**Air nipper with offset cutting edges, for robots**

**Who needs it and why**
- A rental firm supplies sprue-cutting robots to moulding shops.
- Gates often sit beside a runner or rib, where a straight nipper cannot reach.
- Rented units are knocked, run on whatever air pressure is there, and closed on nothing.

**What it must do**
- Cut hard-plastic gates up to 5 mm in diameter.
- Give 1,370 N at the middle of the edges on 0.5 MPa air.
- Cut at least 25 mm to one side of the tool's axis, with the whole edge at least 15 mm ahead of the nose.
- Offer the cut on either side relative to the air hose.
- Open by itself when air is vented or lost.

**Size and mass**
- At most 175 mm long and 550 g, without hose fitting.

**Fits to**
- A 45 mm round clamp, or a flat plate with two M5 screws 30 mm apart.
- One Rc1/8 air connection, fed by the robot's 3/2 valve. With either mounting, the hose must have a free way in.

**Duty and environment**
- 0.5 to 0.6 MPa, filtered and lubricated air.
- One cut every 15 s, round the clock: about two million a year.
- Must stand closing empty at 0.6 MPa on any stroke.
- 5 to 60 °C, with plastic dust and oil mist.

**Service**
- Cutting edges changed at the robot with hand tools, without opening any pressurised space.

**Volume and making**
- 1,000 a year.
- We are a pneumatic tool maker with machining, grinding and assembly. Suppliers cover castings, forgings, mouldings, sheet metal, sintered parts, springs, heat treatment, coatings and standard parts.

# The design

## What 1,370 N means inside a 45 mm clamp

Air pushing an edge directly cannot do the job. Even a piston as wide as the clamp would give π/4 × 45² × 0.5 = 795 N. The tool therefore needs a force multiplier.

The body keeps a 2.5 mm wall round a 40 mm bore. The piston then gives 628 N at 0.5 MPa and 754 N at 0.6 MPa.

The offset sets the second load case. A cut 29 mm beside the axis twists each cutting half with 1,370 × 29 = 39.7 N m. The pivot must hold that twist on every stroke.

## Crossed halves squeezed by a hollow cone

Two halves cross like pliers, with their tails inside the cylinder. A hollow cone in the piston slides over both tails and squeezes them. This needs no rod or links, and the two tail forces balance across the axis.

The cone's slope is the main choice:

- **20° throughout** closes quickly but is weak. With a friction of 0.1 it gives about 920 N at the edges, before pivot losses.
- **9.5° throughout** is strong enough but needs about 38.5 mm to close, plus 7 mm while the halves spring. Only 32.8 mm lies between the resting cone and the bore's floor. Tails and cone would each grow by about 13 mm, taking the tool to about 180 mm, over the limit.
- **Both in one cone** closes in 23.8 mm. The first 15 mm of depth is at 20°, the rest at 9.5°, with an R30 blend.

At closing, the return spring takes about 78 N and seal drag about 18 N. That leaves 532 N, or 266 N a tail. The shallow slope turns this into 266 / tan(9.5° + 5.7°) = 980 N of squeeze.

The tail is touched 54.3 mm behind the pivot, and the middle of the edge is 32 mm ahead. After the cone's forward drag is taken off, this gives about 1,590 N. Friction at the pivot and laps costs roughly 7 N m, which leaves about 1,370 N.

The tangent of 9.5° is 0.17, above the assumed friction, so the cone lets go when the air is vented.

## Legs that carry the edge aside

Each half opens 7°. The gap is 6.6 mm at the rear of the edges and 9.0 mm at the tips, so a 5 mm gate enters anywhere. The edges are 10 mm long, with a 32° bevel inside and a flat outer face that leaves the stub level with the legs' ends.

Each leg is 10 mm wide and 6.5 mm thick. Just above its gusset the bending stress is 1,370 × 20 / (10 × 6.5² / 6) = 390 MPa. The gusset carries that moment into the jaw. The crotches beside the lap have R6.5. The lower half, whose lap lies farther from its leg, gets a 40° neck with an R5 foot.

The blades are O1 tool steel, milled from solid, hardened and ground. At 1,000 sets a year this avoids forging dies and lets the leg shape change for other jobs.

For empty strokes, a short land stands behind each leg. The lands are 0.7 mm apart when the edges first meet. As the halves spring they touch, and take part of the load off the edges.

## A pivot that resists prising

The twist of 39.7 N m over the 13.3 mm lap radius prises the laps apart with about 3 kN. If the halves ran straight on a bolt between the cheeks, steel would rub on aluminium under that force.

Instead, a hollow rivet holds the pair as a unit. It has a 9 mm journal, a solid 14 mm head and a hardened 14 mm collar. Its grip is 8.2 mm over laps totalling 8.14 mm, which leaves 0.06 mm of end play.

Head and collar stand 0.15 mm proud of the blades on each side. The pivot nut therefore clamps the rivet. That takes up to 0.03 mm of the end play and grinding up to 0.012 mm, so the halves stay free. The slot is only 0.1 mm wider than the set, so the cheeks draw in easily.

The rivet is C10C, case-hardened except for the end that is flared. The collar is through-hardened 100Cr6.

An M4 bolt in 42CrMo4 passes through. It holds the set against the piston's thrust in double shear: 754 / 2 / 12.6 = 30 MPa. The nut's 3 N m governs: it pulls with about 3,000 / (0.2 × 4) = 3,750 N, or 430 MPa in the thread, and the prising adds to that. C45 bushes spare the aluminium cheeks.

## Piston, liner and springs

The tails' R16 crests touch the cone over a small spot, at an estimated pressure above 1 GPa. Aluminium cannot bear that, and an all-steel piston would add about 65 g. So a ground 100Cr6 cone is pressed into a turned, anodised 6061-T6 piston.

Two lands, 14 mm over both, guide the piston beside a nitrile O-ring squeezed 12%.

With only one air line, the return must be mechanical. A 2.3 mm wire spring round the skirt gives about 50 N at rest, nearly three times the seal drag. A small spring between the tails opens the halves. If someone applies air with the blades out, the bore's floor catches the cone before the return spring is solid.

## Body, cap and the way in for air

Body and cap are turned from 6061-T6 bar, milled and anodised. A casting would still need its bore, thread, slot and bush seats machined, so it saves little at this volume.

The cap screws home on M42 × 1 with 35 N m, by flats 36 mm apart. Its O-ring is squeezed 20%.

A plate covers the rear face, so there is an Rc1/8 port in the side. A second port in the rear suits clamp mounting. The unused rear port takes a taper plug sunk 1 mm below the face. The two M5 holes lie at 45° to the flats: turned toward a flat they would leave only 0.5 mm of wall.

There are no cables. The hose belongs to the robot, and exhaust returns through it.

## Assembly and blade changes

1. Press the bushes into the cheeks and the cone into the piston.
2. Drop in the return spring and greased piston from the rear. The piston's O-ring stands at 40.6 mm and passes the 40.9 mm core of the thread.
3. Fit the cap with its seal and plug.
4. Join the halves, collar and small spring with the rivet, and flare its end.
5. Pinch the tails, slide the set in from the nose, and fit bolt, toothed washer and nut with 3 N m.

A blade change repeats only the last step, with a screwdriver and a 7 mm spanner. The set fits either way round, which puts the cut on either side of the hose.

## Check against the brief

- **Cutting force:** missed in the last 0.4 mm of gap, otherwise to be tested. The estimate just reaches 1,370 N mid-edge over the last 3 mm of gap, at a friction of 0.1. It is about 1,210 N at the tips, and 1,070 N mid-edge if friction is 0.15. In the last 0.4 mm the stop lands take a share and leave about 1,050 N, which is a miss: the lands must stand lower, or the buyer be asked whether the force may drop there. If friction proves higher, the cone and crests need a low-friction coating, since a shallower slope could then jam.
- **5 mm hard plastic:** the opening is met, at 6.6 mm or more. The cut is to be tested, since a wide gap closes with only about 800 N. If it stalls, the cone's 20° part must end sooner, which makes the tool longer.
- **Offset and reach:** met, 29 mm aside (25 asked) and 17.3 mm (15 asked) ahead of the nose at the edge's rear end with the jaws open.
- **Either side:** met, by turning the blade set.
- **Opens without air:** met by 50 N of spring force against about 18 N of normal seal drag. Release after long dirty running is to be tested.
- **Length:** met, 156.5 mm of 175 mm.
- **Mass:** to be weighed with the thicker laps. The estimate without them is 460 to 500 g, which leaves at least 50 g for the added steel.
- **Clamp, plate and air connection:** met, 45 mm barrel, two M5 at 30 mm, Rc1/8 at side and rear, so the hose has a free way in with either mounting.
- **Two million cuts a year:** not shown at 1,370 N, and to be tested. Peak stress in the lower half is then estimated at 910 MPa, against 900 to 1,000 MPa that the steel bears repeatedly. Nor is it shown at the edges' rear end, where 0.5 MPa gives 1,580 N and 15% more twist. Missed for cuts that take the full 1,700 N available at 0.6 MPa: they exceed that stress, so blades, rivet and bolt then last only a limited number of cuts. Before release, the halves must therefore get thicker laps and a stouter rivet and bolt, to bear cuts at 0.6 MPa even at the rear end of the edges, where the force is highest. The nose has room for wider cheeks, but the stresses must be worked out again. The model still has the thinner laps and the slimmer rivet and bolt.
- **Empty closing at 0.6 MPa:** stop lands provided, but the piston's blow on them has still to be worked out; life to be tested.
- **Knocks and stray air pressure:** not shown. A blow on the legs has to be worked out, and air above 0.6 MPa needs a regulator on the robot, which the buyer must be asked for.
- **Dust, oil and temperature:** nitrile seals, good from about −30 to 100 °C, and anodised bores suit them; the open nose slot lets dust in, so wear is to be tested.
- **Blade change:** met, one bolt and a closed cylinder, though only 1.5 mm of the nut stands out of its recess for the spanner.

The slender offset legs are the main trade-off. The edges spring about 1.6 mm apart at the rated force, and the piston needs 7 mm of extra travel to follow. That leaves 32.8 − 23.8 − 7 = 2 mm, which has to be worked out for 0.6 MPa.

design.py (build123d, millimetres) builds the pieces and their assembly, and ends with product, the parts list, where each made piece names the folder of its shop programs. Its other words: bodies: what moves as one, the first standing still; joins: how the copies of a body hold; joints: a tree, each at 0 in the pose drawn; stops: copies that meet at the end of a range; followers: pushed along until they touch; springs: their two ends; order: each copy with the way it comes from, and how far; show: about six seconds of the product at work; stands: false if it is held, hung or bolted down; mounted: what a wall, door or bench holds; set: formed after fitting; part_of: the larger machine; yearly: how many are made in a year; spec: the ratings, loads, sizes and flows of such a product; turn: leaves its place by turning; drives: what moves each axis; tools: tool points with their payload; tolerances: datums, sizes and fits that matter, by piece.

FILE: design.py
"""Machine-mounted, single-acting air nipper with an offset pincer blade set.

Air drives the piston toward the nose; its hollow cone squeezes the blade tails together, and the
crossed halves close their edges. Two springs return piston and blades when the line is vented.
Lengths along the body are measured from the pivot, positive toward the cap.
"""
from math import cos, pi, radians, sin, sqrt, tan

from build123d import *


EDGE = 0.3  # edge break and small lead-in
LEAD = 0.5  # lead-in of bores and spigots
ROOT_R = 0.5  # inside corners of hardened pieces, rounded for the quench
UNDERCUT_W, UNDERCUT_DEPTH = 1.2, 0.15  # run-out for the grinding wheel

# Body
BODY_D = 45
LENGTH = 129
CAP_L = 20
TIP_X, TIP_D, TIP_R = -9.5, 20, 1.5
NOSE_L = 30
NOSE_X = TIP_X + NOSE_L
SEAM_X = TIP_X + LENGTH - CAP_L
BLADE_T = 11.9
RIVET_PROUD = 0.15  # each side, so that the nut clamps the rivet and leaves the halves free
SET_T = BLADE_T + 2 * RIVET_PROUD
SLOT_W, SLOT_L = SET_T + 0.1, 23  # the set slides in either way round; the nut then draws the cheeks onto the rivet
CHEEKS_W, SCALLOP_X, SCALLOP_R = 23, 4, 18
RECESS_D, RECESS_Y = 10, 8.5  # counterbores for the bolt's head and nut
BORE_D, BORE_X = 40, 21  # cylinder bore; its floor seats the spring and catches the cone if it overruns
WINDOW_H, WINDOW_R = 37, 4.5  # way for the blade tails from the slot into the bore
SEAL_BORE_D, SEAL_BORE_L, SEAL_LEAD_L = 42.4, 4, 1  # seat of the cap's O-ring
CAP_THREAD_D, CAP_PITCH = 42, 1  # M42 x 1, tightened on its shoulder with 35 N m
SPIGOT_L = 10
RELIEF_W, BORE_LEAD_L = 2, 2  # thread relief, and the taper that eases the piston's seal in

# Cap
FLATS_W, FLATS_L, FLATS_R = 36, 15, 1.5
FLATS_ANGLE = 15  # the side port stands this far off the middle between the flats
CAP_CHAMFER = 1.5
PORT_D, PORT_PITCH, PORT_TAPER = 9.728, 0.907, 1 / 16  # ISO 7-1 Rc1/8; drawn plain at the gauge diameter of its mouth
PORT_DRILL, PORT_MOUTH_D, SIDE_PORT_X = 8.6, 11, 10
PORT_THREAD_L, SIDE_PORT_DEPTH = 10, 11.5
PASSAGE_D = 5
PORT_RISE = 12  # the side port's angle above the bolt's axis with the cap screwed home
MOUNT_D, MOUNT_PITCH, MOUNT_SPAN, MOUNT_THREAD_L = 5, 0.8, 30, 12  # 2 x M5 for the robot's chuck plate
MOUNT_ANGLE = FLATS_ANGLE + 45
MOUNT_DEPTH = 15  # tap drill
PILOT_D, PILOT_L = 42.3, 1.4
CAP_RING_D, CAP_CORD, CAP_GROOVE_W = 40, 1.5, 2.1  # O-ring squeezed 20 %
CHAMBER_D, CHAMBER_L = 29, 9  # hollow of the spigot
DRILL_POINT = 140

# Blades: drawn closed, pivot on Z, legs toward +Z
OPEN_ANGLE = 7  # each half
BLADE_W = 12  # from the centre line to a half's back
REACH = 37
STEP_X, STEP_R = -25.5, 2
STOP_L, STOP_GAP, JAW_GAP = 3, 0.35, 0.8  # the jaws' stop lands behind the step, and their relief, from the centre line
LEG_H, LEG_W, LEG_T = 29, 10, 6.5
LEG_ROOT_R, LEG_END_R = 3, 1.5
GUSSET_L, GUSSET_ROOT_R, GUSSET_TIP_R = 8, 6.5, 2  # carries the leg's moment round into the jaw
BEVEL_ANGLE, HOOK_R, EDGE_LAND = 32, 5, 0.15
LAP_R, LAP_CLEAR, HEEL_R = 13.3, 0.1, 3.5
SHOULDER_ANGLE, FOOT_R = 22, 1  # ends of the lap; the foot is eased from a corner for the quench
NECK_ANGLE, NECK_FOOT_R = 40, 5  # the lower jaw, which its leg twists most, sweeps down into its lap
CROTCH_R = 6.5  # where the lap meets jaw and tail: a corner is eased for cutter and quench
TAIL_GAP, TAIL_L = 2, 60  # from the centre line to a closed tail, and from the pivot to its end
TAIL_R, TAIL_TAPER, TAIL_END_R = 6.7, 7, 1.5  # round back of the tail
CREST_X, CREST_R = 51.7, 16  # its long crest, which slides in the cone
POCKET_X, POCKET_D, POCKET_DEPTH = 23, 6, 5  # seats of the blade spring

# Pivot
BOLT_D, BOLT_PITCH, BOLT_L, BOLT_THREAD_L = 4, 0.7, 28, 10  # M4, its nut tightened with 3 N m
HEAD_D, HEAD_H, DRIVE_W, DRIVE_DEPTH = 9, 2.5, 1.2, 1.2
BOLT_HOLE_D = 4.1
JOURNAL_D, JOURNAL_PLAY = 9, 0.04  # both halves turn on the hollow rivet
RIVET_HEAD_D, RIVET_HEAD_H = 14, 2  # head and collar alike; the offset legs prise them apart with 3 kN
RIVET_ROOT_R, RIVET_UNDERCUT_W = 1, 1.7  # under the head, which holds the lower half, the one that twists most
ROOT_CHAMFER = 0.9  # of the lower half's bore, to clear that root
GRIP_L = SET_T - 2 * RIVET_HEAD_H  # from the head to the shoulder that seats the collar
END_PLAY, GRIP_BAND = 0.06, 0.008  # the nut's clamp takes up to half of it; grip and laps are ground to the band
HEAD_SEAT_D, HEAD_SEAT_Z = RIVET_HEAD_D + 0.6, (GRIP_L - END_PLAY) / 2
SPIGOT_D, FLARE_H, FLARE_SUNK = 7, 1, 0.2  # the rivet's soft end, flared in the collar below its face
COLLAR_BORE = SPIGOT_D + 0.05  # flaring swells the end tight in it
BUSH_D, BUSH_PRESS, BUSH_FLANGE_D, BUSH_FLANGE_T = 6, 0.025, 9.5, 0.8
BUSH_L = RECESS_Y - SLOT_W / 2 - 0.15  # ends short of the slot
SEAT_Y = RECESS_Y + BUSH_FLANGE_T
WASHER_BORE, WASHER_ROOT_D, WASHER_D, WASHER_T, WASHER_TEETH, TOOTH_W = 4.3, 6.2, 8, 0.5, 8, 1.4
NUT_AF, NUT_H = 7, 3.2

# Wedge cone and piston, both measured from the cone's mouth
MOUTH_D, WEDGE_L = 31, 35.5
APPROACH_ANGLE, WEDGE_ANGLE = 20, 9.5  # a steep cone closes on the work, a shallow one cuts it
KNEE_X, KNEE_R = 15, 30  # where the two blend
SKIRT_D, COLLAR_L = 33.5, 5  # guide of the return spring
WEDGE_SEAT_D, WEDGE_SEAT_L, WEDGE_PRESS, WEDGE_WALL = 31, 6, 0.07, 2.2
PISTON_D = BORE_D - 0.12  # anodising takes 0.05 of the play
LAND_X, LAND_L, REAR_LAND_L = 18, 14, 3
REST_D = 37  # shoulder that comes to rest on the cap
CUP_X, NEST_X, NEST_D, CROWN_T = 32.5, 40, 21, 3  # room for the tails' ends, right to the floor of the bore
PISTON_RING_D, PISTON_CORD = 35, 2.5  # greased O-ring
PISTON_GROOVE_D, PISTON_GROOVE_W = 35.6, 3.4  # stretches the ring 2 % and squeezes it 12 %
GROOVE_X = LAND_X + LAND_L - REAR_LAND_L - PISTON_GROOVE_W


def swung(x, y, angle):
    """A point of a closed tail, with its half opened by the angle."""
    a = radians(angle)
    return x * cos(a) - y * sin(a), x * sin(a) + y * cos(a)


def wedge_r(depth):
    """Radius of the hollow cone at a depth behind its mouth, without the blend at its knee."""
    steep = min(depth, KNEE_X)
    return MOUTH_D / 2 - steep * tan(radians(APPROACH_ANGLE)) - (depth - steep) * tan(radians(WEDGE_ANGLE))


def mouth_place(angle, cone_angle):
    """Where the cone's mouth stands when its part of that slope holds the tails open by the angle."""
    x, y = swung(CREST_X, TAIL_GAP + TAIL_R - CREST_R, angle)
    slope = radians(cone_angle)
    return x - KNEE_X - (wedge_r(KNEE_X) - y - CREST_R / cos(slope)) / tan(slope)


def tail_r(x):
    """Radius of a tail's round back about its inner face, ahead of the crest."""
    taper = radians(TAIL_TAPER)
    return TAIL_R - CREST_R + CREST_R / cos(taper) + (CREST_X - x) * tan(taper)


def crest(slope):
    """The point of a tail's crest that has this slope, as (x, radius)."""
    return CREST_X + CREST_R * sin(radians(slope)), TAIL_R - CREST_R * (1 - cos(radians(slope)))


def shoulder_x(y, angle=SHOULDER_ANGLE, foot=FOOT_R):
    """Distance of a lap's shoulder from the pivot, y from the centre line."""
    slant = radians(angle)
    return (LAP_R + LAP_CLEAR + foot - y * sin(slant)) / cos(slant)


MOUTH_X = mouth_place(OPEN_ANGLE, APPROACH_ANGLE)
STROKE = MOUTH_X - mouth_place(0, WEDGE_ANGLE)
REST_X = SEAM_X - SPIGOT_L - MOUTH_X  # the piston's shoulder that comes to rest on the cap
CROWN_X = NEST_X + CROWN_T
THROAT_Y = BLADE_W - LEG_T
GUSSET_Z = BLADE_T / 2 + LEG_ROOT_R
RELIEF_X = STEP_X + STOP_L + sqrt(CROTCH_R**2 - (CROTCH_R - JAW_GAP + STOP_GAP) ** 2)  # foot of the stop land

# Springs
RETURN_D, RETURN_WIRE, RETURN_COILS, RETURN_FREE = 38.5, 2.3, 5, 92  # 50 to 88 N against about 18 N of greased seal drag
RETURN_L = MOUTH_X + LAND_X - BORE_X
OPENER_D, OPENER_WIRE, OPENER_COILS, OPENER_FREE = 4.8, 0.6, 16, 24  # 6 N open, 12 N closed
OPENER_X, OPENER_SEAT = swung(POCKET_X, TAIL_GAP + POCKET_DEPTH, OPEN_ANGLE)
OPENER_L = 2 * OPENER_SEAT - OPENER_D * tan(radians(OPEN_ANGLE))

# Plug of the unused rear port: the sunk type, whose R1/8 taper reaches its gauge diameter only at the top face
PLUG_L, PLUG_AF, PLUG_SOCKET_L, PLUG_SUNK = 7, 5, 4, 1

AXIS_Z = BODY_D / 2


def body_bore():
    """The inside of the body from the rear face forward, as (x, radius)."""
    seal, thread, relief_x = SEAL_BORE_D / 2, CAP_THREAD_D / 2, SEAM_X - SPIGOT_L - RELIEF_W
    return [
        (SEAM_X, seal + EDGE), (SEAM_X - SEAL_LEAD_L, seal),
        (SEAM_X - SEAL_BORE_L, seal), (SEAM_X - SEAL_BORE_L - (seal - thread), thread),
        (relief_x + RELIEF_W, thread), (relief_x + RELIEF_W, seal), (relief_x, seal),
        (relief_x, thread - CAP_PITCH / 2), (relief_x - BORE_LEAD_L, BORE_D / 2),
        (BORE_X, BORE_D / 2),
    ]


def make_body():
    with BuildPart() as body:
        with BuildSketch() as section:
            Polygon(
                (TIP_X, 0), (TIP_X, TIP_D / 2), (NOSE_X, BODY_D / 2),
                (SEAM_X - EDGE, BODY_D / 2), (SEAM_X, BODY_D / 2 - EDGE),
                *body_bore(), (BORE_X, 0), align=None)
            fillet(section.vertices().sort_by_distance((TIP_X, TIP_D / 2))[0], TIP_R)
        revolve(axis=Axis.X)
        # Cheeks: a flat that sweeps out to the foot of the nose
        with BuildSketch():
            with Locations((SCALLOP_X, CHEEKS_W / 2 + SCALLOP_R), (SCALLOP_X, -CHEEKS_W / 2 - SCALLOP_R)):
                Circle(SCALLOP_R)
                Rectangle(NOSE_L, 2 * SCALLOP_R, align=(Align.MAX, Align.CENTER))
        extrude(amount=BODY_D / 2, both=True, mode=Mode.SUBTRACT)
        # Blade slot with its lead-in
        with BuildSketch():
            with Locations((TIP_X, 0)):
                Rectangle(SLOT_L, SLOT_W, align=(Align.MIN, Align.CENTER))
                RegularPolygon(SLOT_W / 2 + EDGE, 4)
        extrude(amount=BODY_D / 2, both=True, mode=Mode.SUBTRACT)
        with BuildSketch(Plane.YZ.offset(TIP_X + SLOT_L)):
            RectangleRounded(SLOT_W, WINDOW_H, WINDOW_R)
        extrude(amount=BORE_X - TIP_X - SLOT_L, mode=Mode.SUBTRACT)
        # Bush seats, reamed in line, and their counterbores
        with Locations(Plane.XZ.offset(RECESS_Y), Plane.ZX.offset(RECESS_Y)):
            Cylinder(RECESS_D / 2, BODY_D / 2, align=(Align.CENTER, Align.CENTER, Align.MIN), mode=Mode.SUBTRACT)
            CounterSinkHole(BUSH_D / 2, BUSH_D / 2 + EDGE, RECESS_Y, 90)
    return body.part


def make_cap():
    """Origin on the shoulder that meets the body; the side port faces -Y."""
    thread, groove_x = CAP_THREAD_D / 2, -PILOT_L - CAP_GROOVE_W
    with BuildPart() as cap:
        with BuildSketch():
            Polygon(
                (CAP_L, PORT_DRILL / 2), (CAP_L, BODY_D / 2 - CAP_CHAMFER), (CAP_L - CAP_CHAMFER, BODY_D / 2),
                (EDGE, BODY_D / 2), (0, BODY_D / 2 - EDGE), (0, PILOT_D / 2), (-PILOT_L, PILOT_D / 2),
                (-PILOT_L, CAP_RING_D / 2), (groove_x, CAP_RING_D / 2), (groove_x, thread),
                (CAP_PITCH - SPIGOT_L, thread), (-SPIGOT_L, thread - CAP_PITCH),
                (-SPIGOT_L, CHAMBER_D / 2 + EDGE), (EDGE - SPIGOT_L, CHAMBER_D / 2),
                (CHAMBER_L - SPIGOT_L, CHAMBER_D / 2), (CHAMBER_L - SPIGOT_L, PORT_DRILL / 2), align=None)
        revolve(axis=Axis.X)
        # Spanner flats
        with BuildSketch(Plane.XZ.rotated((FLATS_ANGLE, 0, 0))):
            with Locations((CAP_L, (FLATS_W + FLATS_L) / 2), (CAP_L, -(FLATS_W + FLATS_L) / 2)):
                RectangleRounded(2 * FLATS_L, FLATS_L, FLATS_R)
        extrude(amount=BODY_D / 2, both=True, mode=Mode.SUBTRACT)
        # Rear port and mounting holes
        with Locations(Plane.YZ.offset(CAP_L)):
            CounterSinkHole(PORT_D / 2, PORT_MOUTH_D / 2, PORT_THREAD_L, 90)
            with PolarLocations(MOUNT_SPAN / 2, 2, MOUNT_ANGLE):
                CounterSinkHole(MOUNT_D / 2, MOUNT_D / 2 + EDGE, MOUNT_THREAD_L, 90)
                Hole((MOUNT_D - MOUNT_PITCH) / 2, MOUNT_DEPTH)
        # Side port and its passage to the middle
        with Locations(Plane.XZ.offset(BODY_D / 2) * Pos(SIDE_PORT_X, 0)):
            CounterSinkHole(PORT_D / 2, PORT_MOUTH_D / 2, PORT_THREAD_L, 90)
            Hole(PORT_DRILL / 2, SIDE_PORT_DEPTH)
            with Locations((0, 0, -SIDE_PORT_DEPTH)):
                CounterSinkHole(PASSAGE_D / 2, PORT_DRILL / 2, BODY_D / 2 - SIDE_PORT_DEPTH, DRILL_POINT)
    return cap.part


def piston_outside():
    """The piston's outside from its open end back, without the seal groove, as (x, radius)."""
    skirt, land, land_end, rest, boss = SKIRT_D / 2, PISTON_D / 2, LAND_X + LAND_L, REST_D / 2, CHAMBER_D / 2 - 1
    return [
        (COLLAR_L, skirt - EDGE), (COLLAR_L + EDGE, skirt), (LAND_X, skirt),
        (LAND_X, land - LEAD), (LAND_X + LEAD, land), (land_end - LEAD, land), (land_end, land - LEAD),
        (land_end, rest), (REST_X - EDGE, rest), (REST_X, rest - EDGE),
        (REST_X, boss), (CROWN_X - EDGE, boss), (CROWN_X, boss - EDGE),
    ]


def make_piston():
    seat, nest = WEDGE_SEAT_D / 2, NEST_D / 2
    with BuildPart() as piston:
        with BuildSketch():
            Polygon(
                *piston_outside(), (CROWN_X, 0), (NEST_X, 0), (NEST_X, nest), (CUP_X, nest), (CUP_X, seat),
                (COLLAR_L + LEAD, seat), (COLLAR_L, seat + LEAD), align=None)
            with Locations((GROOVE_X, PISTON_GROOVE_D / 2)):
                Rectangle(PISTON_GROOVE_W, PISTON_CORD, align=Align.MIN, mode=Mode.SUBTRACT)
        revolve(axis=Axis.X)
    return piston.part


def undercut(shoulder, radius, way, width=UNDERCUT_W):
    """Run-out of a ground seat that leaves its shoulder that way, as (place on the axis, radius)."""
    floor = radius - UNDERCUT_DEPTH
    return [(shoulder, floor), (shoulder + way * (width - UNDERCUT_W / 2), floor), (shoulder + way * width, radius)]


def wedge_outside(stock=0):
    """The cone's outside from its mouth back, as (x, radius); with stock, the press seat as first turned."""
    skirt, seat, seat_end = SKIRT_D / 2, (WEDGE_SEAT_D + WEDGE_PRESS) / 2 + stock, COLLAR_L + WEDGE_SEAT_L
    return [
        (0, skirt - EDGE), (EDGE, skirt), (COLLAR_L - EDGE, skirt), (COLLAR_L, skirt - EDGE),
        *([(COLLAR_L, seat)] if stock else undercut(COLLAR_L, seat, 1)),
        (seat_end - 2 * LEAD, seat), (seat_end, seat - stock - EDGE),
        (seat_end + WEDGE_WALL, wedge_r(seat_end + WEDGE_WALL) + WEDGE_WALL),
        (WEDGE_L, wedge_r(WEDGE_L) + WEDGE_WALL),
    ]


def make_wedge_cone():
    with BuildPart() as cone:
        with BuildSketch() as section:
            Polygon(
                *wedge_outside(), (WEDGE_L, wedge_r(WEDGE_L)), (KNEE_X, wedge_r(KNEE_X)), (0, MOUTH_D / 2), align=None)
            fillet(section.vertices().sort_by_distance((KNEE_X, wedge_r(KNEE_X)))[0], KNEE_R)
            fillet(section.vertices().sort_by_distance((COLLAR_L, WEDGE_SEAT_D / 2))[0], ROOT_R)
        revolve(axis=Axis.X)
    return cone.part


def bevel_z(y):
    """Height of the cutting bevel, y behind the edge."""
    return LEG_H - EDGE_LAND - y * tan(radians(BEVEL_ANGLE))


def heel(gap):
    """Centre of the round between a shoulder and an inner face, as (distance from the pivot, from the centre line)."""
    return shoulder_x(gap + HEEL_R) + HEEL_R / cos(radians(SHOULDER_ANGLE)), gap + HEEL_R


def crotch_x(gap):
    """How far from the pivot a crotch's radius runs out on an inner face."""
    return sqrt((LAP_R + CROTCH_R) ** 2 - (CROTCH_R - gap) ** 2)


def make_throat(side):
    """The room inside a leg: behind it stand the step and, toward the leg, the gusset."""
    front, low, rear = -REACH - STEP_R, -BLADE_T, STEP_X + LEG_W
    root, tip = (STEP_X, 0), (STEP_X - GUSSET_L, GUSSET_Z)
    with BuildPart() as throat:
        with BuildSketch(Plane.XZ) as section:
            Polygon((front, low), (STEP_X, low), root, tip, (rear, GUSSET_Z), (rear, LEG_H), (front, LEG_H), align=None)
            fillet(section.vertices().sort_by_distance(root)[0], GUSSET_ROOT_R)
            fillet(section.vertices().sort_by_distance(tip)[0], GUSSET_TIP_R)
        extrude(amount=THROAT_Y, both=True)
        floor = throat.faces().sort_by(Axis.Y, reverse=side > 0)[0]
        fillet([e for e in floor.edges() if e.center().X > -REACH and low + 1 < e.center().Z < GUSSET_Z + 1], STEP_R)
    return throat.part


def make_shoulder(side, way, gap):
    """The second half of the thickness, from the lap toward tail (way 1) or jaw (-1), with the radius at its foot.
    It ends in a round heel at the inner face, but for the lower jaw's, which sweeps straight across."""
    neck = side > 0 and way < 0
    angle, foot = (NECK_ANGLE, NECK_FOOT_R) if neck else (SHOULDER_ANGLE, FOOT_R)
    (heel_x, heel_y), slant, out = heel(gap), radians(angle), -way * side
    inner = -foot if neck else gap
    inward, along = Vector(-way * cos(slant), -out * sin(slant)), Vector(-way * sin(slant), out * cos(slant))
    start = inner if neck else heel_y - HEEL_R * sin(slant)
    with BuildPart() as shoulder:
        with BuildSketch() as plan:
            corner, back = [(way * shoulder_x(y, angle, foot), out * y) for y in (inner, 2 * BLADE_W)]
            Polygon(corner, back, (way * TAIL_L, back[1]), (way * TAIL_L, corner[1]), align=None)
            if not neck:
                fillet(plan.vertices().sort_by_distance(corner)[0], HEEL_R)
                with Locations((way * (TAIL_L + crotch_x(gap)) / 2, 0)):
                    Rectangle(TAIL_L - crotch_x(gap), 2 * BLADE_W)
        extrude(amount=BLADE_T / 2, dir=(0, 0, side))
        with BuildSketch(Plane((way * shoulder_x(start, angle, foot), out * start, 0), inward, -side * along)) as root:
            with Locations((foot / 2, side * foot / 2)):
                Rectangle(foot, foot)
            with Locations((foot, side * foot)):
                Circle(foot, mode=Mode.SUBTRACT)
        extrude(amount=3 * BLADE_W, dir=along)
        if not neck:
            revolve(root.sketch, Axis((way * heel_x, out * heel_y, 0), (0, 0, -side)), 90 - angle)
    return shoulder.part


def make_blade(side):
    """One half of the set: its jaw lies on that side of the centre line, its tail on the other,
    and its lap is open toward that side of Z."""
    face, back, throat = BLADE_T / 2, side * BLADE_W, side * THROAT_Y
    jaw_y, tail_y = side * JAW_GAP, -side * TAIL_GAP
    tail_face = Plane((0, tail_y, 0), x_dir=(1, 0, 0), z_dir=(0, side, 0))
    shoulders, throat_room = [make_shoulder(side, 1, TAIL_GAP), make_shoulder(side, -1, JAW_GAP)], make_throat(side)
    with BuildPart() as blade:
        # Half thickness: jaw, round lap and tail in one, and the jaw's stop land
        with BuildSketch() as outline:
            Circle(LAP_R)
            Rectangle(3 * LAP_R, 2 * BLADE_W, mode=Mode.INTERSECT)
            with Locations((-REACH / 2, (back + jaw_y) / 2)):
                Rectangle(REACH, BLADE_W - JAW_GAP)
            with Locations((TAIL_L / 2, (tail_y - back) / 2)):
                Rectangle(TAIL_L, BLADE_W - TAIL_GAP)
            fillet([outline.vertices().sort_by_distance(p)[0] for p in ((-LAP_R, jaw_y), (LAP_R, tail_y))], CROTCH_R)
            with Locations((-REACH, (back + side * STOP_GAP) / 2)):
                Rectangle(REACH + RELIEF_X, BLADE_W - STOP_GAP, align=(Align.MIN, Align.CENTER))
            with Locations((RELIEF_X, jaw_y - side * CROTCH_R)):
                Circle(CROTCH_R, mode=Mode.SUBTRACT)
        extrude(amount=-side * face)
        # Full thickness beyond the lap, trimmed to the outline
        add(shoulders)
        extrude(outline.sketch, BLADE_T, both=True, mode=Mode.INTERSECT)
        # Foot of the leg with its root radius, at full width; the throat leaves the gusset standing in it
        with BuildSketch(Plane.XZ.offset(-back)):
            with Locations((-REACH, face)):
                Rectangle(LEG_W + LEG_ROOT_R, LEG_ROOT_R, align=Align.MIN)
                Rectangle(LEG_W, LEG_H / 2, align=Align.MIN)
            with Locations((LEG_W - REACH + LEG_ROOT_R, GUSSET_Z)):
                Circle(LEG_ROOT_R, mode=Mode.SUBTRACT)
        extrude(amount=BLADE_W - STOP_GAP, dir=(0, -side, 0))
        add(throat_room, mode=Mode.SUBTRACT)
        # Leg, which hooks inward to the bevel of the cutting edge
        with BuildSketch(Plane.YZ.offset(-REACH)) as leg:
            hook, knee = (throat, bevel_z(THROAT_Y)), (back, LEG_H)
            Polygon((throat, face), (back, face), knee, (0, LEG_H), (0, bevel_z(0)), hook, align=None)
            fillet(leg.vertices().sort_by_distance(hook)[0], HOOK_R)
            fillet(leg.vertices().sort_by_distance(knee)[0], LEG_END_R)
        extrude(amount=LEG_W, dir=(1, 0, 0))
        # Round back, crest and end of the tail
        with BuildSketch(tail_face) as waste:
            start, end = crest(TAIL_TAPER), (TAIL_L, TAIL_R - CREST_R + sqrt(CREST_R**2 - (TAIL_L - CREST_X) ** 2))
            with BuildLine():
                Polyline(start, (0, tail_r(0)), (TAIL_L + 1, tail_r(0)), (TAIL_L + 1, 0), (TAIL_L, 0), end)
                RadiusArc(start, end, CREST_R)
            make_face()
            fillet(waste.vertices().sort_by_distance(end)[0], TAIL_END_R)
        revolve(axis=Axis(tail_face.origin, tail_face.x_dir), revolution_arc=-180, mode=Mode.SUBTRACT)
        # Pivot bore, counterbored for the rivet's head or its collar
        with Locations(Plane((0, 0, -side * face), z_dir=(0, 0, -side))):
            Hole(HEAD_SEAT_D / 2, face - HEAD_SEAT_Z)
        fillet(blade.faces(Select.LAST).filter_by(Plane.XY).sort_by_distance((0, 0, 0))[0].edges(), ROOT_R)
        with Locations(Plane((0, 0, 0), z_dir=(0, 0, side))):
            CounterSinkHole(JOURNAL_D / 2, JOURNAL_D / 2 + EDGE, HEAD_SEAT_Z, 90)
        with Locations(Plane((0, 0, -side * HEAD_SEAT_Z), z_dir=(0, 0, -side))):
            CounterSinkHole(JOURNAL_D / 2, JOURNAL_D / 2 + (ROOT_CHAMFER if side > 0 else EDGE), HEAD_SEAT_Z, 90)
        # Spring pocket
        with Locations(tail_face * Pos(POCKET_X, 0)):
            CounterSinkHole(POCKET_D / 2, POCKET_D / 2 + EDGE, POCKET_DEPTH, 90)
    return blade.part


def make_upper_blade():
    return make_blade(-1)


def make_lower_blade():
    return make_blade(1)


def make_rivet(flared=True):
    """As set; before setting, the metal of the flare stands out as plain tube."""
    bore, journal, head, spigot = BOLT_HOLE_D / 2, (JOURNAL_D - JOURNAL_PLAY) / 2, RIVET_HEAD_D / 2, SPIGOT_D / 2
    top, neck, low = SET_T / 2, GRIP_L / 2, FLARE_SUNK - SET_T / 2
    if flared:
        foot = [(spigot, low + FLARE_H), (spigot + FLARE_H, low), (bore + FLARE_H, low), (bore, low + FLARE_H)]
    else:
        low -= FLARE_H**2 / (spigot + bore) + EDGE**2 / (spigot - bore)
        foot = [(spigot, low + EDGE), (spigot - EDGE, low), (bore + EDGE, low), (bore, low + EDGE)]
    with BuildPart() as rivet:
        with BuildSketch(Plane.XZ) as section:
            Polygon(
                (bore, top - EDGE), (bore + EDGE, top), (head - EDGE, top), (head, top - EDGE),
                (head, neck + EDGE), (head - EDGE, neck),  # clears the radius in the blade's seat
                *((r, z) for z, r in undercut(neck, journal, -1, RIVET_UNDERCUT_W)),
                (journal, -neck), (spigot, -neck), *foot, align=None)
            fillet(section.vertices().sort_by_distance((journal, neck))[0], RIVET_ROOT_R)
            fillet(section.vertices().sort_by_distance((spigot, -neck))[0], EDGE)
        revolve(axis=Axis.Z)
    return rivet.part


def make_thrust_collar():
    """The rivet's second head; origin in the face on which the upper blade runs."""
    with BuildPart() as collar:
        with BuildSketch():
            Circle(RIVET_HEAD_D / 2)
        extrude(amount=RIVET_HEAD_H)
        chamfer(collar.edges().filter_by(GeomType.CIRCLE), EDGE)
        with Locations(Plane.XY.offset(RIVET_HEAD_H)):
            CounterSinkHole(COLLAR_BORE / 2, SPIGOT_D / 2 + FLARE_H + FLARE_SUNK, RIVET_HEAD_H, 90)
        with Locations(Plane.YX):
            CounterSinkHole(COLLAR_BORE / 2, COLLAR_BORE / 2 + EDGE, RIVET_HEAD_H, 90)
    return collar.part


def make_cheek_bush():
    """Origin under the flange; the shank points to -Z."""
    with BuildPart() as bush:
        with BuildSketch():
            Circle((BUSH_D + BUSH_PRESS) / 2)
        extrude(amount=-BUSH_L)
        chamfer(bush.edges().sort_by(Axis.Z)[0], EDGE)
        with BuildSketch():
            Circle(BUSH_FLANGE_D / 2)
        extrude(amount=BUSH_FLANGE_T)
        with Locations(Plane.XY.offset(BUSH_FLANGE_T), Plane.YX.offset(BUSH_L)):
            CounterSinkHole(BOLT_HOLE_D / 2, BOLT_HOLE_D / 2 + EDGE, BUSH_L, 90)
    return bush.part


def make_pivot_bolt():
    """Origin under the head; the shank points to -Z."""
    with BuildPart() as bolt:
        with BuildSketch():
            Circle(BOLT_D / 2)
        extrude(amount=-BOLT_L)
        chamfer(bolt.edges().sort_by(Axis.Z)[0], LEAD)
        with BuildSketch():
            Circle(HEAD_D / 2)
        extrude(amount=HEAD_H)
        chamfer(bolt.edges().sort_by(Axis.Z)[-1], EDGE)
        with BuildSketch(Plane.XY.offset(HEAD_H)):
            Rectangle(2 * HEAD_D, DRIVE_W)
        extrude(amount=-DRIVE_DEPTH, mode=Mode.SUBTRACT)
    return bolt.part


def make_coil(outer, wire, length):
    with BuildPart() as coil:
        with BuildSketch():
            Circle(outer / 2)
            Circle(outer / 2 - wire, mode=Mode.SUBTRACT)
        extrude(amount=length)
    return coil.part


def make_return_spring():
    return make_coil(RETURN_D, RETURN_WIRE, RETURN_L)


def make_blade_spring():
    return make_coil(OPENER_D, OPENER_WIRE, OPENER_L)


def make_o_ring(bore, cord):
    with BuildPart() as ring:
        Torus((bore + cord) / 2, cord / 2)
    return ring.part


def make_lock_washer():
    with BuildPart() as washer:
        with BuildSketch():
            Circle(WASHER_ROOT_D / 2)
            with PolarLocations(WASHER_ROOT_D / 2, WASHER_TEETH):
                Rectangle(WASHER_D - WASHER_ROOT_D, TOOTH_W)
            Circle(WASHER_BORE / 2, mode=Mode.SUBTRACT)
        extrude(amount=WASHER_T)
    return washer.part


def make_nut():
    corner = NUT_AF / 2 / cos(radians(30))
    drop = (corner - NUT_AF / 2) * tan(radians(30))
    with BuildPart() as nut:
        with BuildSketch(Plane.XZ):
            Polygon(
                (BOLT_D / 2, 0), (NUT_AF / 2, 0), (corner, drop), (corner, NUT_H - drop),
                (NUT_AF / 2, NUT_H), (BOLT_D / 2, NUT_H), align=None)
        revolve(axis=Axis.Z)
        with BuildSketch():
            RegularPolygon(corner, 6)
        extrude(amount=NUT_H, mode=Mode.INTERSECT)
    return nut.part


def make_port_plug():
    """Origin in its top face."""
    with BuildPart() as plug:
        with BuildSketch():
            Circle(PORT_D / 2)
        extrude(amount=-PLUG_L)
        chamfer(plug.edges().filter_by(GeomType.CIRCLE), LEAD)
        with BuildSketch():
            RegularPolygon(PLUG_AF / 2, 6, major_radius=False)
        extrude(amount=-PLUG_SOCKET_L, mode=Mode.SUBTRACT)
    return plug.part


if __name__ == "__main__":
    centre = Location((0, 0, AXIS_Z))
    lengthwise = Rot(0, 90, 0)
    head_side, nut_side = centre * Rot(-90, 0, 0), centre * Rot(90, 0, 0)
    upper, lower = head_side * Rot(0, 0, OPEN_ANGLE), head_side * Rot(0, 0, -OPEN_ANGLE)
    rear = centre * Pos(SEAM_X, 0, 0) * Rot(-PORT_RISE, 0, 0)
    bush = make_cheek_bush()
    cap_ring = make_o_ring(CAP_RING_D, CAP_CORD)
    piston_ring = make_o_ring((PISTON_GROOVE_D + BORE_D) / 2 - PISTON_CORD, PISTON_CORD)  # as stretched
    assembly = Compound(children=[
        centre * make_body(),  # Body-1
        rear * make_cap(),  # Cap-1
        centre * Pos(SEAM_X - PILOT_L - CAP_GROOVE_W / 2, 0, 0) * lengthwise * cap_ring,  # Cap O-ring-1
        centre * Pos(SEAM_X + CAP_L - PLUG_SUNK, 0, 0) * lengthwise * make_port_plug(),  # Port plug-1
        centre * Pos(MOUTH_X, 0, 0) * make_piston(),  # Piston-1
        centre * Pos(MOUTH_X, 0, 0) * make_wedge_cone(),  # Wedge cone-1
        centre * Pos(MOUTH_X + GROOVE_X + PISTON_GROOVE_W / 2, 0, 0) * lengthwise * piston_ring,  # Piston O-ring-1
        centre * Pos(BORE_X, 0, 0) * lengthwise * make_return_spring(),  # Return spring-1
        upper * make_upper_blade(),  # Upper blade-1
        lower * make_lower_blade(),  # Lower blade-1
        centre * Pos(OPENER_X, 0, -OPENER_L / 2) * make_blade_spring(),  # Blade spring-1
        nut_side * make_rivet(),  # Rivet-1
        head_side * Pos(0, 0, GRIP_L / 2) * make_thrust_collar(),  # Thrust collar-1
        head_side * Pos(0, 0, RECESS_Y) * bush,  # Cheek bush-1
        nut_side * Pos(0, 0, RECESS_Y) * bush,  # Cheek bush-2
        head_side * Pos(0, 0, SEAT_Y) * Rot(0, 0, 90) * make_pivot_bolt(),  # Pivot bolt-1
        nut_side * Pos(0, 0, SEAT_Y) * make_lock_washer(),  # Lock washer-1
        nut_side * Pos(0, 0, SEAT_Y + WASHER_T) * make_nut(),  # Nut-1
    ])

PIVOT = [0, 0, AXIS_Z]
CUT_POINT = [LEG_W / 2 - REACH, LEG_H, AXIS_Z]
EDGES = [[x, LEG_H, AXIS_Z - z] for x, z in (swung(CUT_POINT[0], 0, a) for a in (OPEN_ANGLE, -OPEN_ANGLE))]
INLET_Y, INLET_Z = swung(BODY_D / 2 - 2, 0, PORT_RISE)
INLET = [SEAM_X + SIDE_PORT_X, -INLET_Y, AXIS_Z + INLET_Z]
LOW_BAR, HIGH_BAR = 5, 6
# Less springs and seal drag, and with a friction of 0.1 on cone, lap and rivet, the middle of the edges cuts the last
# 3 mm with 1370 N at 5 bar (1580 N at their rear end, 1210 N at the tips) and 1700 N at 6 bar; a wider gap closes
# with 800 and 990 N. The stop lands take over in the last 0.4 mm, and leave about 1050 N on the closed edges.
# The tips open 9 mm. A stroke at 5 bar takes about 250 cm3 of free air.
CUTTING_FORCE = 1370
NEWTONS_A_BAR = pi * BORE_D**2 / 40
THRUST_R = RIVET_HEAD_D / 2 - 1  # on the faces between which the halves run

product = {
    "name": "Air nipper with offset pincer blades",
    "yearly": 1000,
    "pieces": {
        "Body": {"folder": "body", "material": "aluminium 6061-T6", "finish": "aluminium",
                 "threads": [{"male": False, "d": CAP_THREAD_D, "pitch": CAP_PITCH,
                              "from": [SEAM_X - SEAL_BORE_L, 0, 0], "to": [SEAM_X - SPIGOT_L, 0, 0]}]},
        "Cap": {"folder": "cap", "material": "aluminium 6061-T6", "finish": "aluminium",
                "threads": [{"male": True, "d": CAP_THREAD_D, "pitch": CAP_PITCH,
                             "from": [-SPIGOT_L, 0, 0], "to": [-PILOT_L - CAP_GROOVE_W, 0, 0]}]},
        "Piston": {"folder": "piston", "material": "aluminium 6061-T6", "finish": "aluminium"},
        "Wedge cone": {"folder": "wedge_cone", "material": "bearing steel 100Cr6", "finish": "steel"},
        "Upper blade": {"folder": "upper_blade", "material": "tool steel O1", "finish": "blackened steel"},
        "Lower blade": {"folder": "lower_blade", "material": "tool steel O1", "finish": "blackened steel"},
        "Rivet": {"folder": "rivet", "material": "cold-heading steel C10C", "finish": "steel", "set": True},
        "Thrust collar": {"folder": "thrust_collar", "material": "bearing steel 100Cr6", "finish": "steel"},
        "Cheek bush": {"folder": "cheek_bush", "material": "steel C45", "finish": "blackened steel"},
        "Pivot bolt": {"folder": "pivot_bolt", "material": "alloy steel 42CrMo4", "finish": "blackened steel"},
        "Return spring": {"folder": "return_spring", "material": "spring steel", "finish": "steel"},
        "Blade spring": {"folder": "blade_spring", "material": "spring steel", "finish": "steel"},
        "Piston O-ring": {"bought": f"ORING {PISTON_RING_D}x{PISTON_CORD}", "material": "rubber NBR"},
        "Cap O-ring": {"bought": f"ORING {CAP_RING_D}x{CAP_CORD}", "material": "rubber NBR"},
        "Nut": {"bought": "ISO4032 M4", "finish": "zinc steel"},
        "Lock washer": {"bought": "toothed lock washer DIN 6797 A 4.3", "material": "spring steel",
                        "finish": "blackened steel", "grams": 0.1},
        "Port plug": {"bought": "sunk-head hexagon socket taper plug R1/8 x 7, precoated with thread sealant",
                      "material": "free-cutting steel 11SMnPb30", "finish": "blackened steel", "grams": 2.8,
                      "threads": [{"male": True, "d": PORT_D, "pitch": PORT_PITCH,
                                   "from": [0, 0, 0], "to": [0, 0, -PLUG_L]}]},
    },
    "bodies": {
        "frame": ["Body-1", "Cap-1"],
        "piston": ["Piston-1", "Wedge cone-1", "Piston O-ring-1"],
        "upper half": ["Upper blade-1"],
        "lower half": ["Lower blade-1"],
    },
    "joins": [
        ["Wedge cone-1", "Piston-1", "press"],
        ["Cheek bush-1", "Body-1", "press"],
        ["Cheek bush-2", "Body-1", "press"],
        ["Rivet-1", "Thrust collar-1", "stake"],
    ],
    "joints": [
        {"name": "stroke", "type": "slide", "on": "frame", "moves": "piston",
         "at": [MOUTH_X + LAND_X, 0, AXIS_Z], "axis": [-1, 0, 0], "range": [0, STROKE]},
        {"name": "upper jaw", "type": "hinge", "on": "frame", "moves": "upper half",
         "at": PIVOT, "axis": [0, -1, 0], "range": [0, OPEN_ANGLE]},
        {"name": "lower jaw", "type": "hinge", "on": "frame", "moves": "lower half",
         "at": PIVOT, "axis": [0, 1, 0], "range": [0, OPEN_ANGLE]},
    ],
    "followers": [
        {"joint": "upper jaw", "between": ["Upper blade-1", "Wedge cone-1"], "toward": -1},
        {"joint": "lower jaw", "between": ["Lower blade-1", "Wedge cone-1"], "toward": -1},
    ],
    "stops": [
        {"joint": "stroke", "at": 0, "between": ["Piston-1", "Cap-1"]},
        # The edges meet and the tails block the cone; as the halves spring it runs 7 mm on, to the jaws' stop lands
        {"joint": "stroke", "at": STROKE, "between": ["Wedge cone-1", "Upper blade-1"]},
    ],
    "springs": [
        {"copy": "Return spring-1", "from": ["frame", [BORE_X, 0, AXIS_Z]],
         "to": ["piston", [BORE_X + RETURN_L, 0, AXIS_Z]]},
        {"copy": "Blade spring-1", "from": ["upper half", [OPENER_X, 0, AXIS_Z - OPENER_L / 2]],
         "to": ["lower half", [OPENER_X, 0, AXIS_Z + OPENER_L / 2]]},
    ],
    # Supply: air at 5 to 6 bar from the host's 3/2 valve to the side port; there are no electrics.
    # The cap stays tight: the port comes to the legs' other side by putting the blade set in the other way round.
    # Dropping the valve, as an emergency stop does, vents the cylinder and opens the jaws.
    # The ratings are the air's force on the piston, before springs and seal; the speed is an estimate.
    "drives": [{"joint": "stroke", "by": ["Body-1", "Piston-1"], "rated": round(LOW_BAR * NEWTONS_A_BAR),
                "peak": round(HIGH_BAR * NEWTONS_A_BAR), "speed": 150}],
    "tools": [{"on": "Upper blade-1", "at": CUT_POINT, "payload_kg": 0}],
    "order": [
        {"put": ["Body-1"]},
        {"put": ["Cheek bush-1"], "from": [0, 1, 0], "travel": 20},
        {"put": ["Cheek bush-2"], "from": [0, -1, 0], "travel": 20},
        {"put": ["Return spring-1"], "from": [1, 0, 0], "travel": 85},
        {"group": "piston", "steps": [
            {"put": ["Piston-1"]},
            {"put": ["Wedge cone-1"], "from": [-1, 0, 0], "travel": 30},
            {"put": ["Piston O-ring-1"], "from": [1, 0, 0], "travel": 15}]},
        {"put": ["@piston"], "from": [1, 0, 0], "travel": 60},
        {"group": "cap", "steps": [
            {"put": ["Cap-1"]},
            {"put": ["Cap O-ring-1"], "from": [-1, 0, 0], "travel": 15},
            {"put": ["Port plug-1"], "from": [1, 0, 0], "travel": 12}]},
        {"put": ["@cap"], "from": [1, 0, 0], "travel": 20},
        {"group": "blade set", "steps": [
            {"put": ["Upper blade-1"]},
            {"put": ["Thrust collar-1"], "from": [0, 1, 0], "travel": 10},
            {"put": ["Blade spring-1"], "from": [0, 0, 1], "travel": 25},
            {"put": ["Lower blade-1"], "turn": {"at": PIVOT, "axis": [0, -1, 0], "angle": 30},
             "from": [0, -1, 0], "travel": 40},
            {"put": ["Rivet-1"], "from": [0, -1, 0], "travel": 20}]},
        {"put": ["@blade set"], "from": [-1, 0, 0], "travel": 75},  # greased, and pinched against its spring
        {"put": ["Pivot bolt-1"], "from": [0, 1, 0], "travel": 35},
        {"put": ["Lock washer-1"], "from": [0, -1, 0], "travel": 15},
        {"put": ["Nut-1"], "from": [0, -1, 0], "travel": 15},
    ],
    "show": [
        {"move": {"stroke": STROKE}, "seconds": 1.5},
        {"move": {"stroke": 0}, "seconds": 1.5},
        {"move": {"stroke": STROKE}, "seconds": 0.6},
        {"move": {"stroke": 0}, "seconds": 0.9},
        {"move": {"stroke": STROKE}, "seconds": 0.6},
        {"move": {"stroke": 0}, "seconds": 0.9},
    ],
    # The three ground lengths that set the halves' end play
    "tolerances": {
        "Rivet": {"datums": [[THRUST_R, 0, GRIP_L / 2], [JOURNAL_D / 2, 0, 0]],
                  "features": [{"at": [SPIGOT_D / 2 + 2 * EDGE, 0, -GRIP_L / 2], "place": GRIP_BAND}]},
        **{name: {"datums": [[THRUST_R, 0, 0], [JOURNAL_D / 2, 0, -side * HEAD_SEAT_Z / 2]],
                  "features": [{"at": [THRUST_R, 0, -side * HEAD_SEAT_Z], "place": GRIP_BAND}]}
           for name, side in (("Upper blade", -1), ("Lower blade", 1))},
    },
    "stands": False,
    "mounted": ["Cap-1"],
    "part_of": "sprue-cutting robot",
    "spec": {
        "size": [156, None, BODY_D],
        "grams": 280 + 180,
        "mates": [["Cap-1", "Rc1/8"], ["Cap-1", f"holes {MOUNT_SPAN}"]],
        "work": [{"drive": "stroke", "by": "fluid", "out": "upper jaw", "travel": OPEN_ANGLE,
                  "newtons": CUTTING_FORCE * -CUT_POINT[0], "rated": round(LOW_BAR * NEWTONS_A_BAR)}],
        "loads": [{"in": "Body-1", "bar": HIGH_BAR}, {"in": "Cap-1", "bar": HIGH_BAR},
                  {"on": "Upper blade-1", "newtons": CUTTING_FORCE, "way": [0, 0, 1], "at": EDGES[0]},
                  {"on": "Lower blade-1", "newtons": CUTTING_FORCE, "way": [0, 0, -1], "at": EDGES[1]}],
        "flows": [{"of": "air", "bar": HIGH_BAR, "in": INLET, "out": [MOUTH_X + CROWN_X + 1, 0, AXIS_Z], "bore": 4}],
    },
}
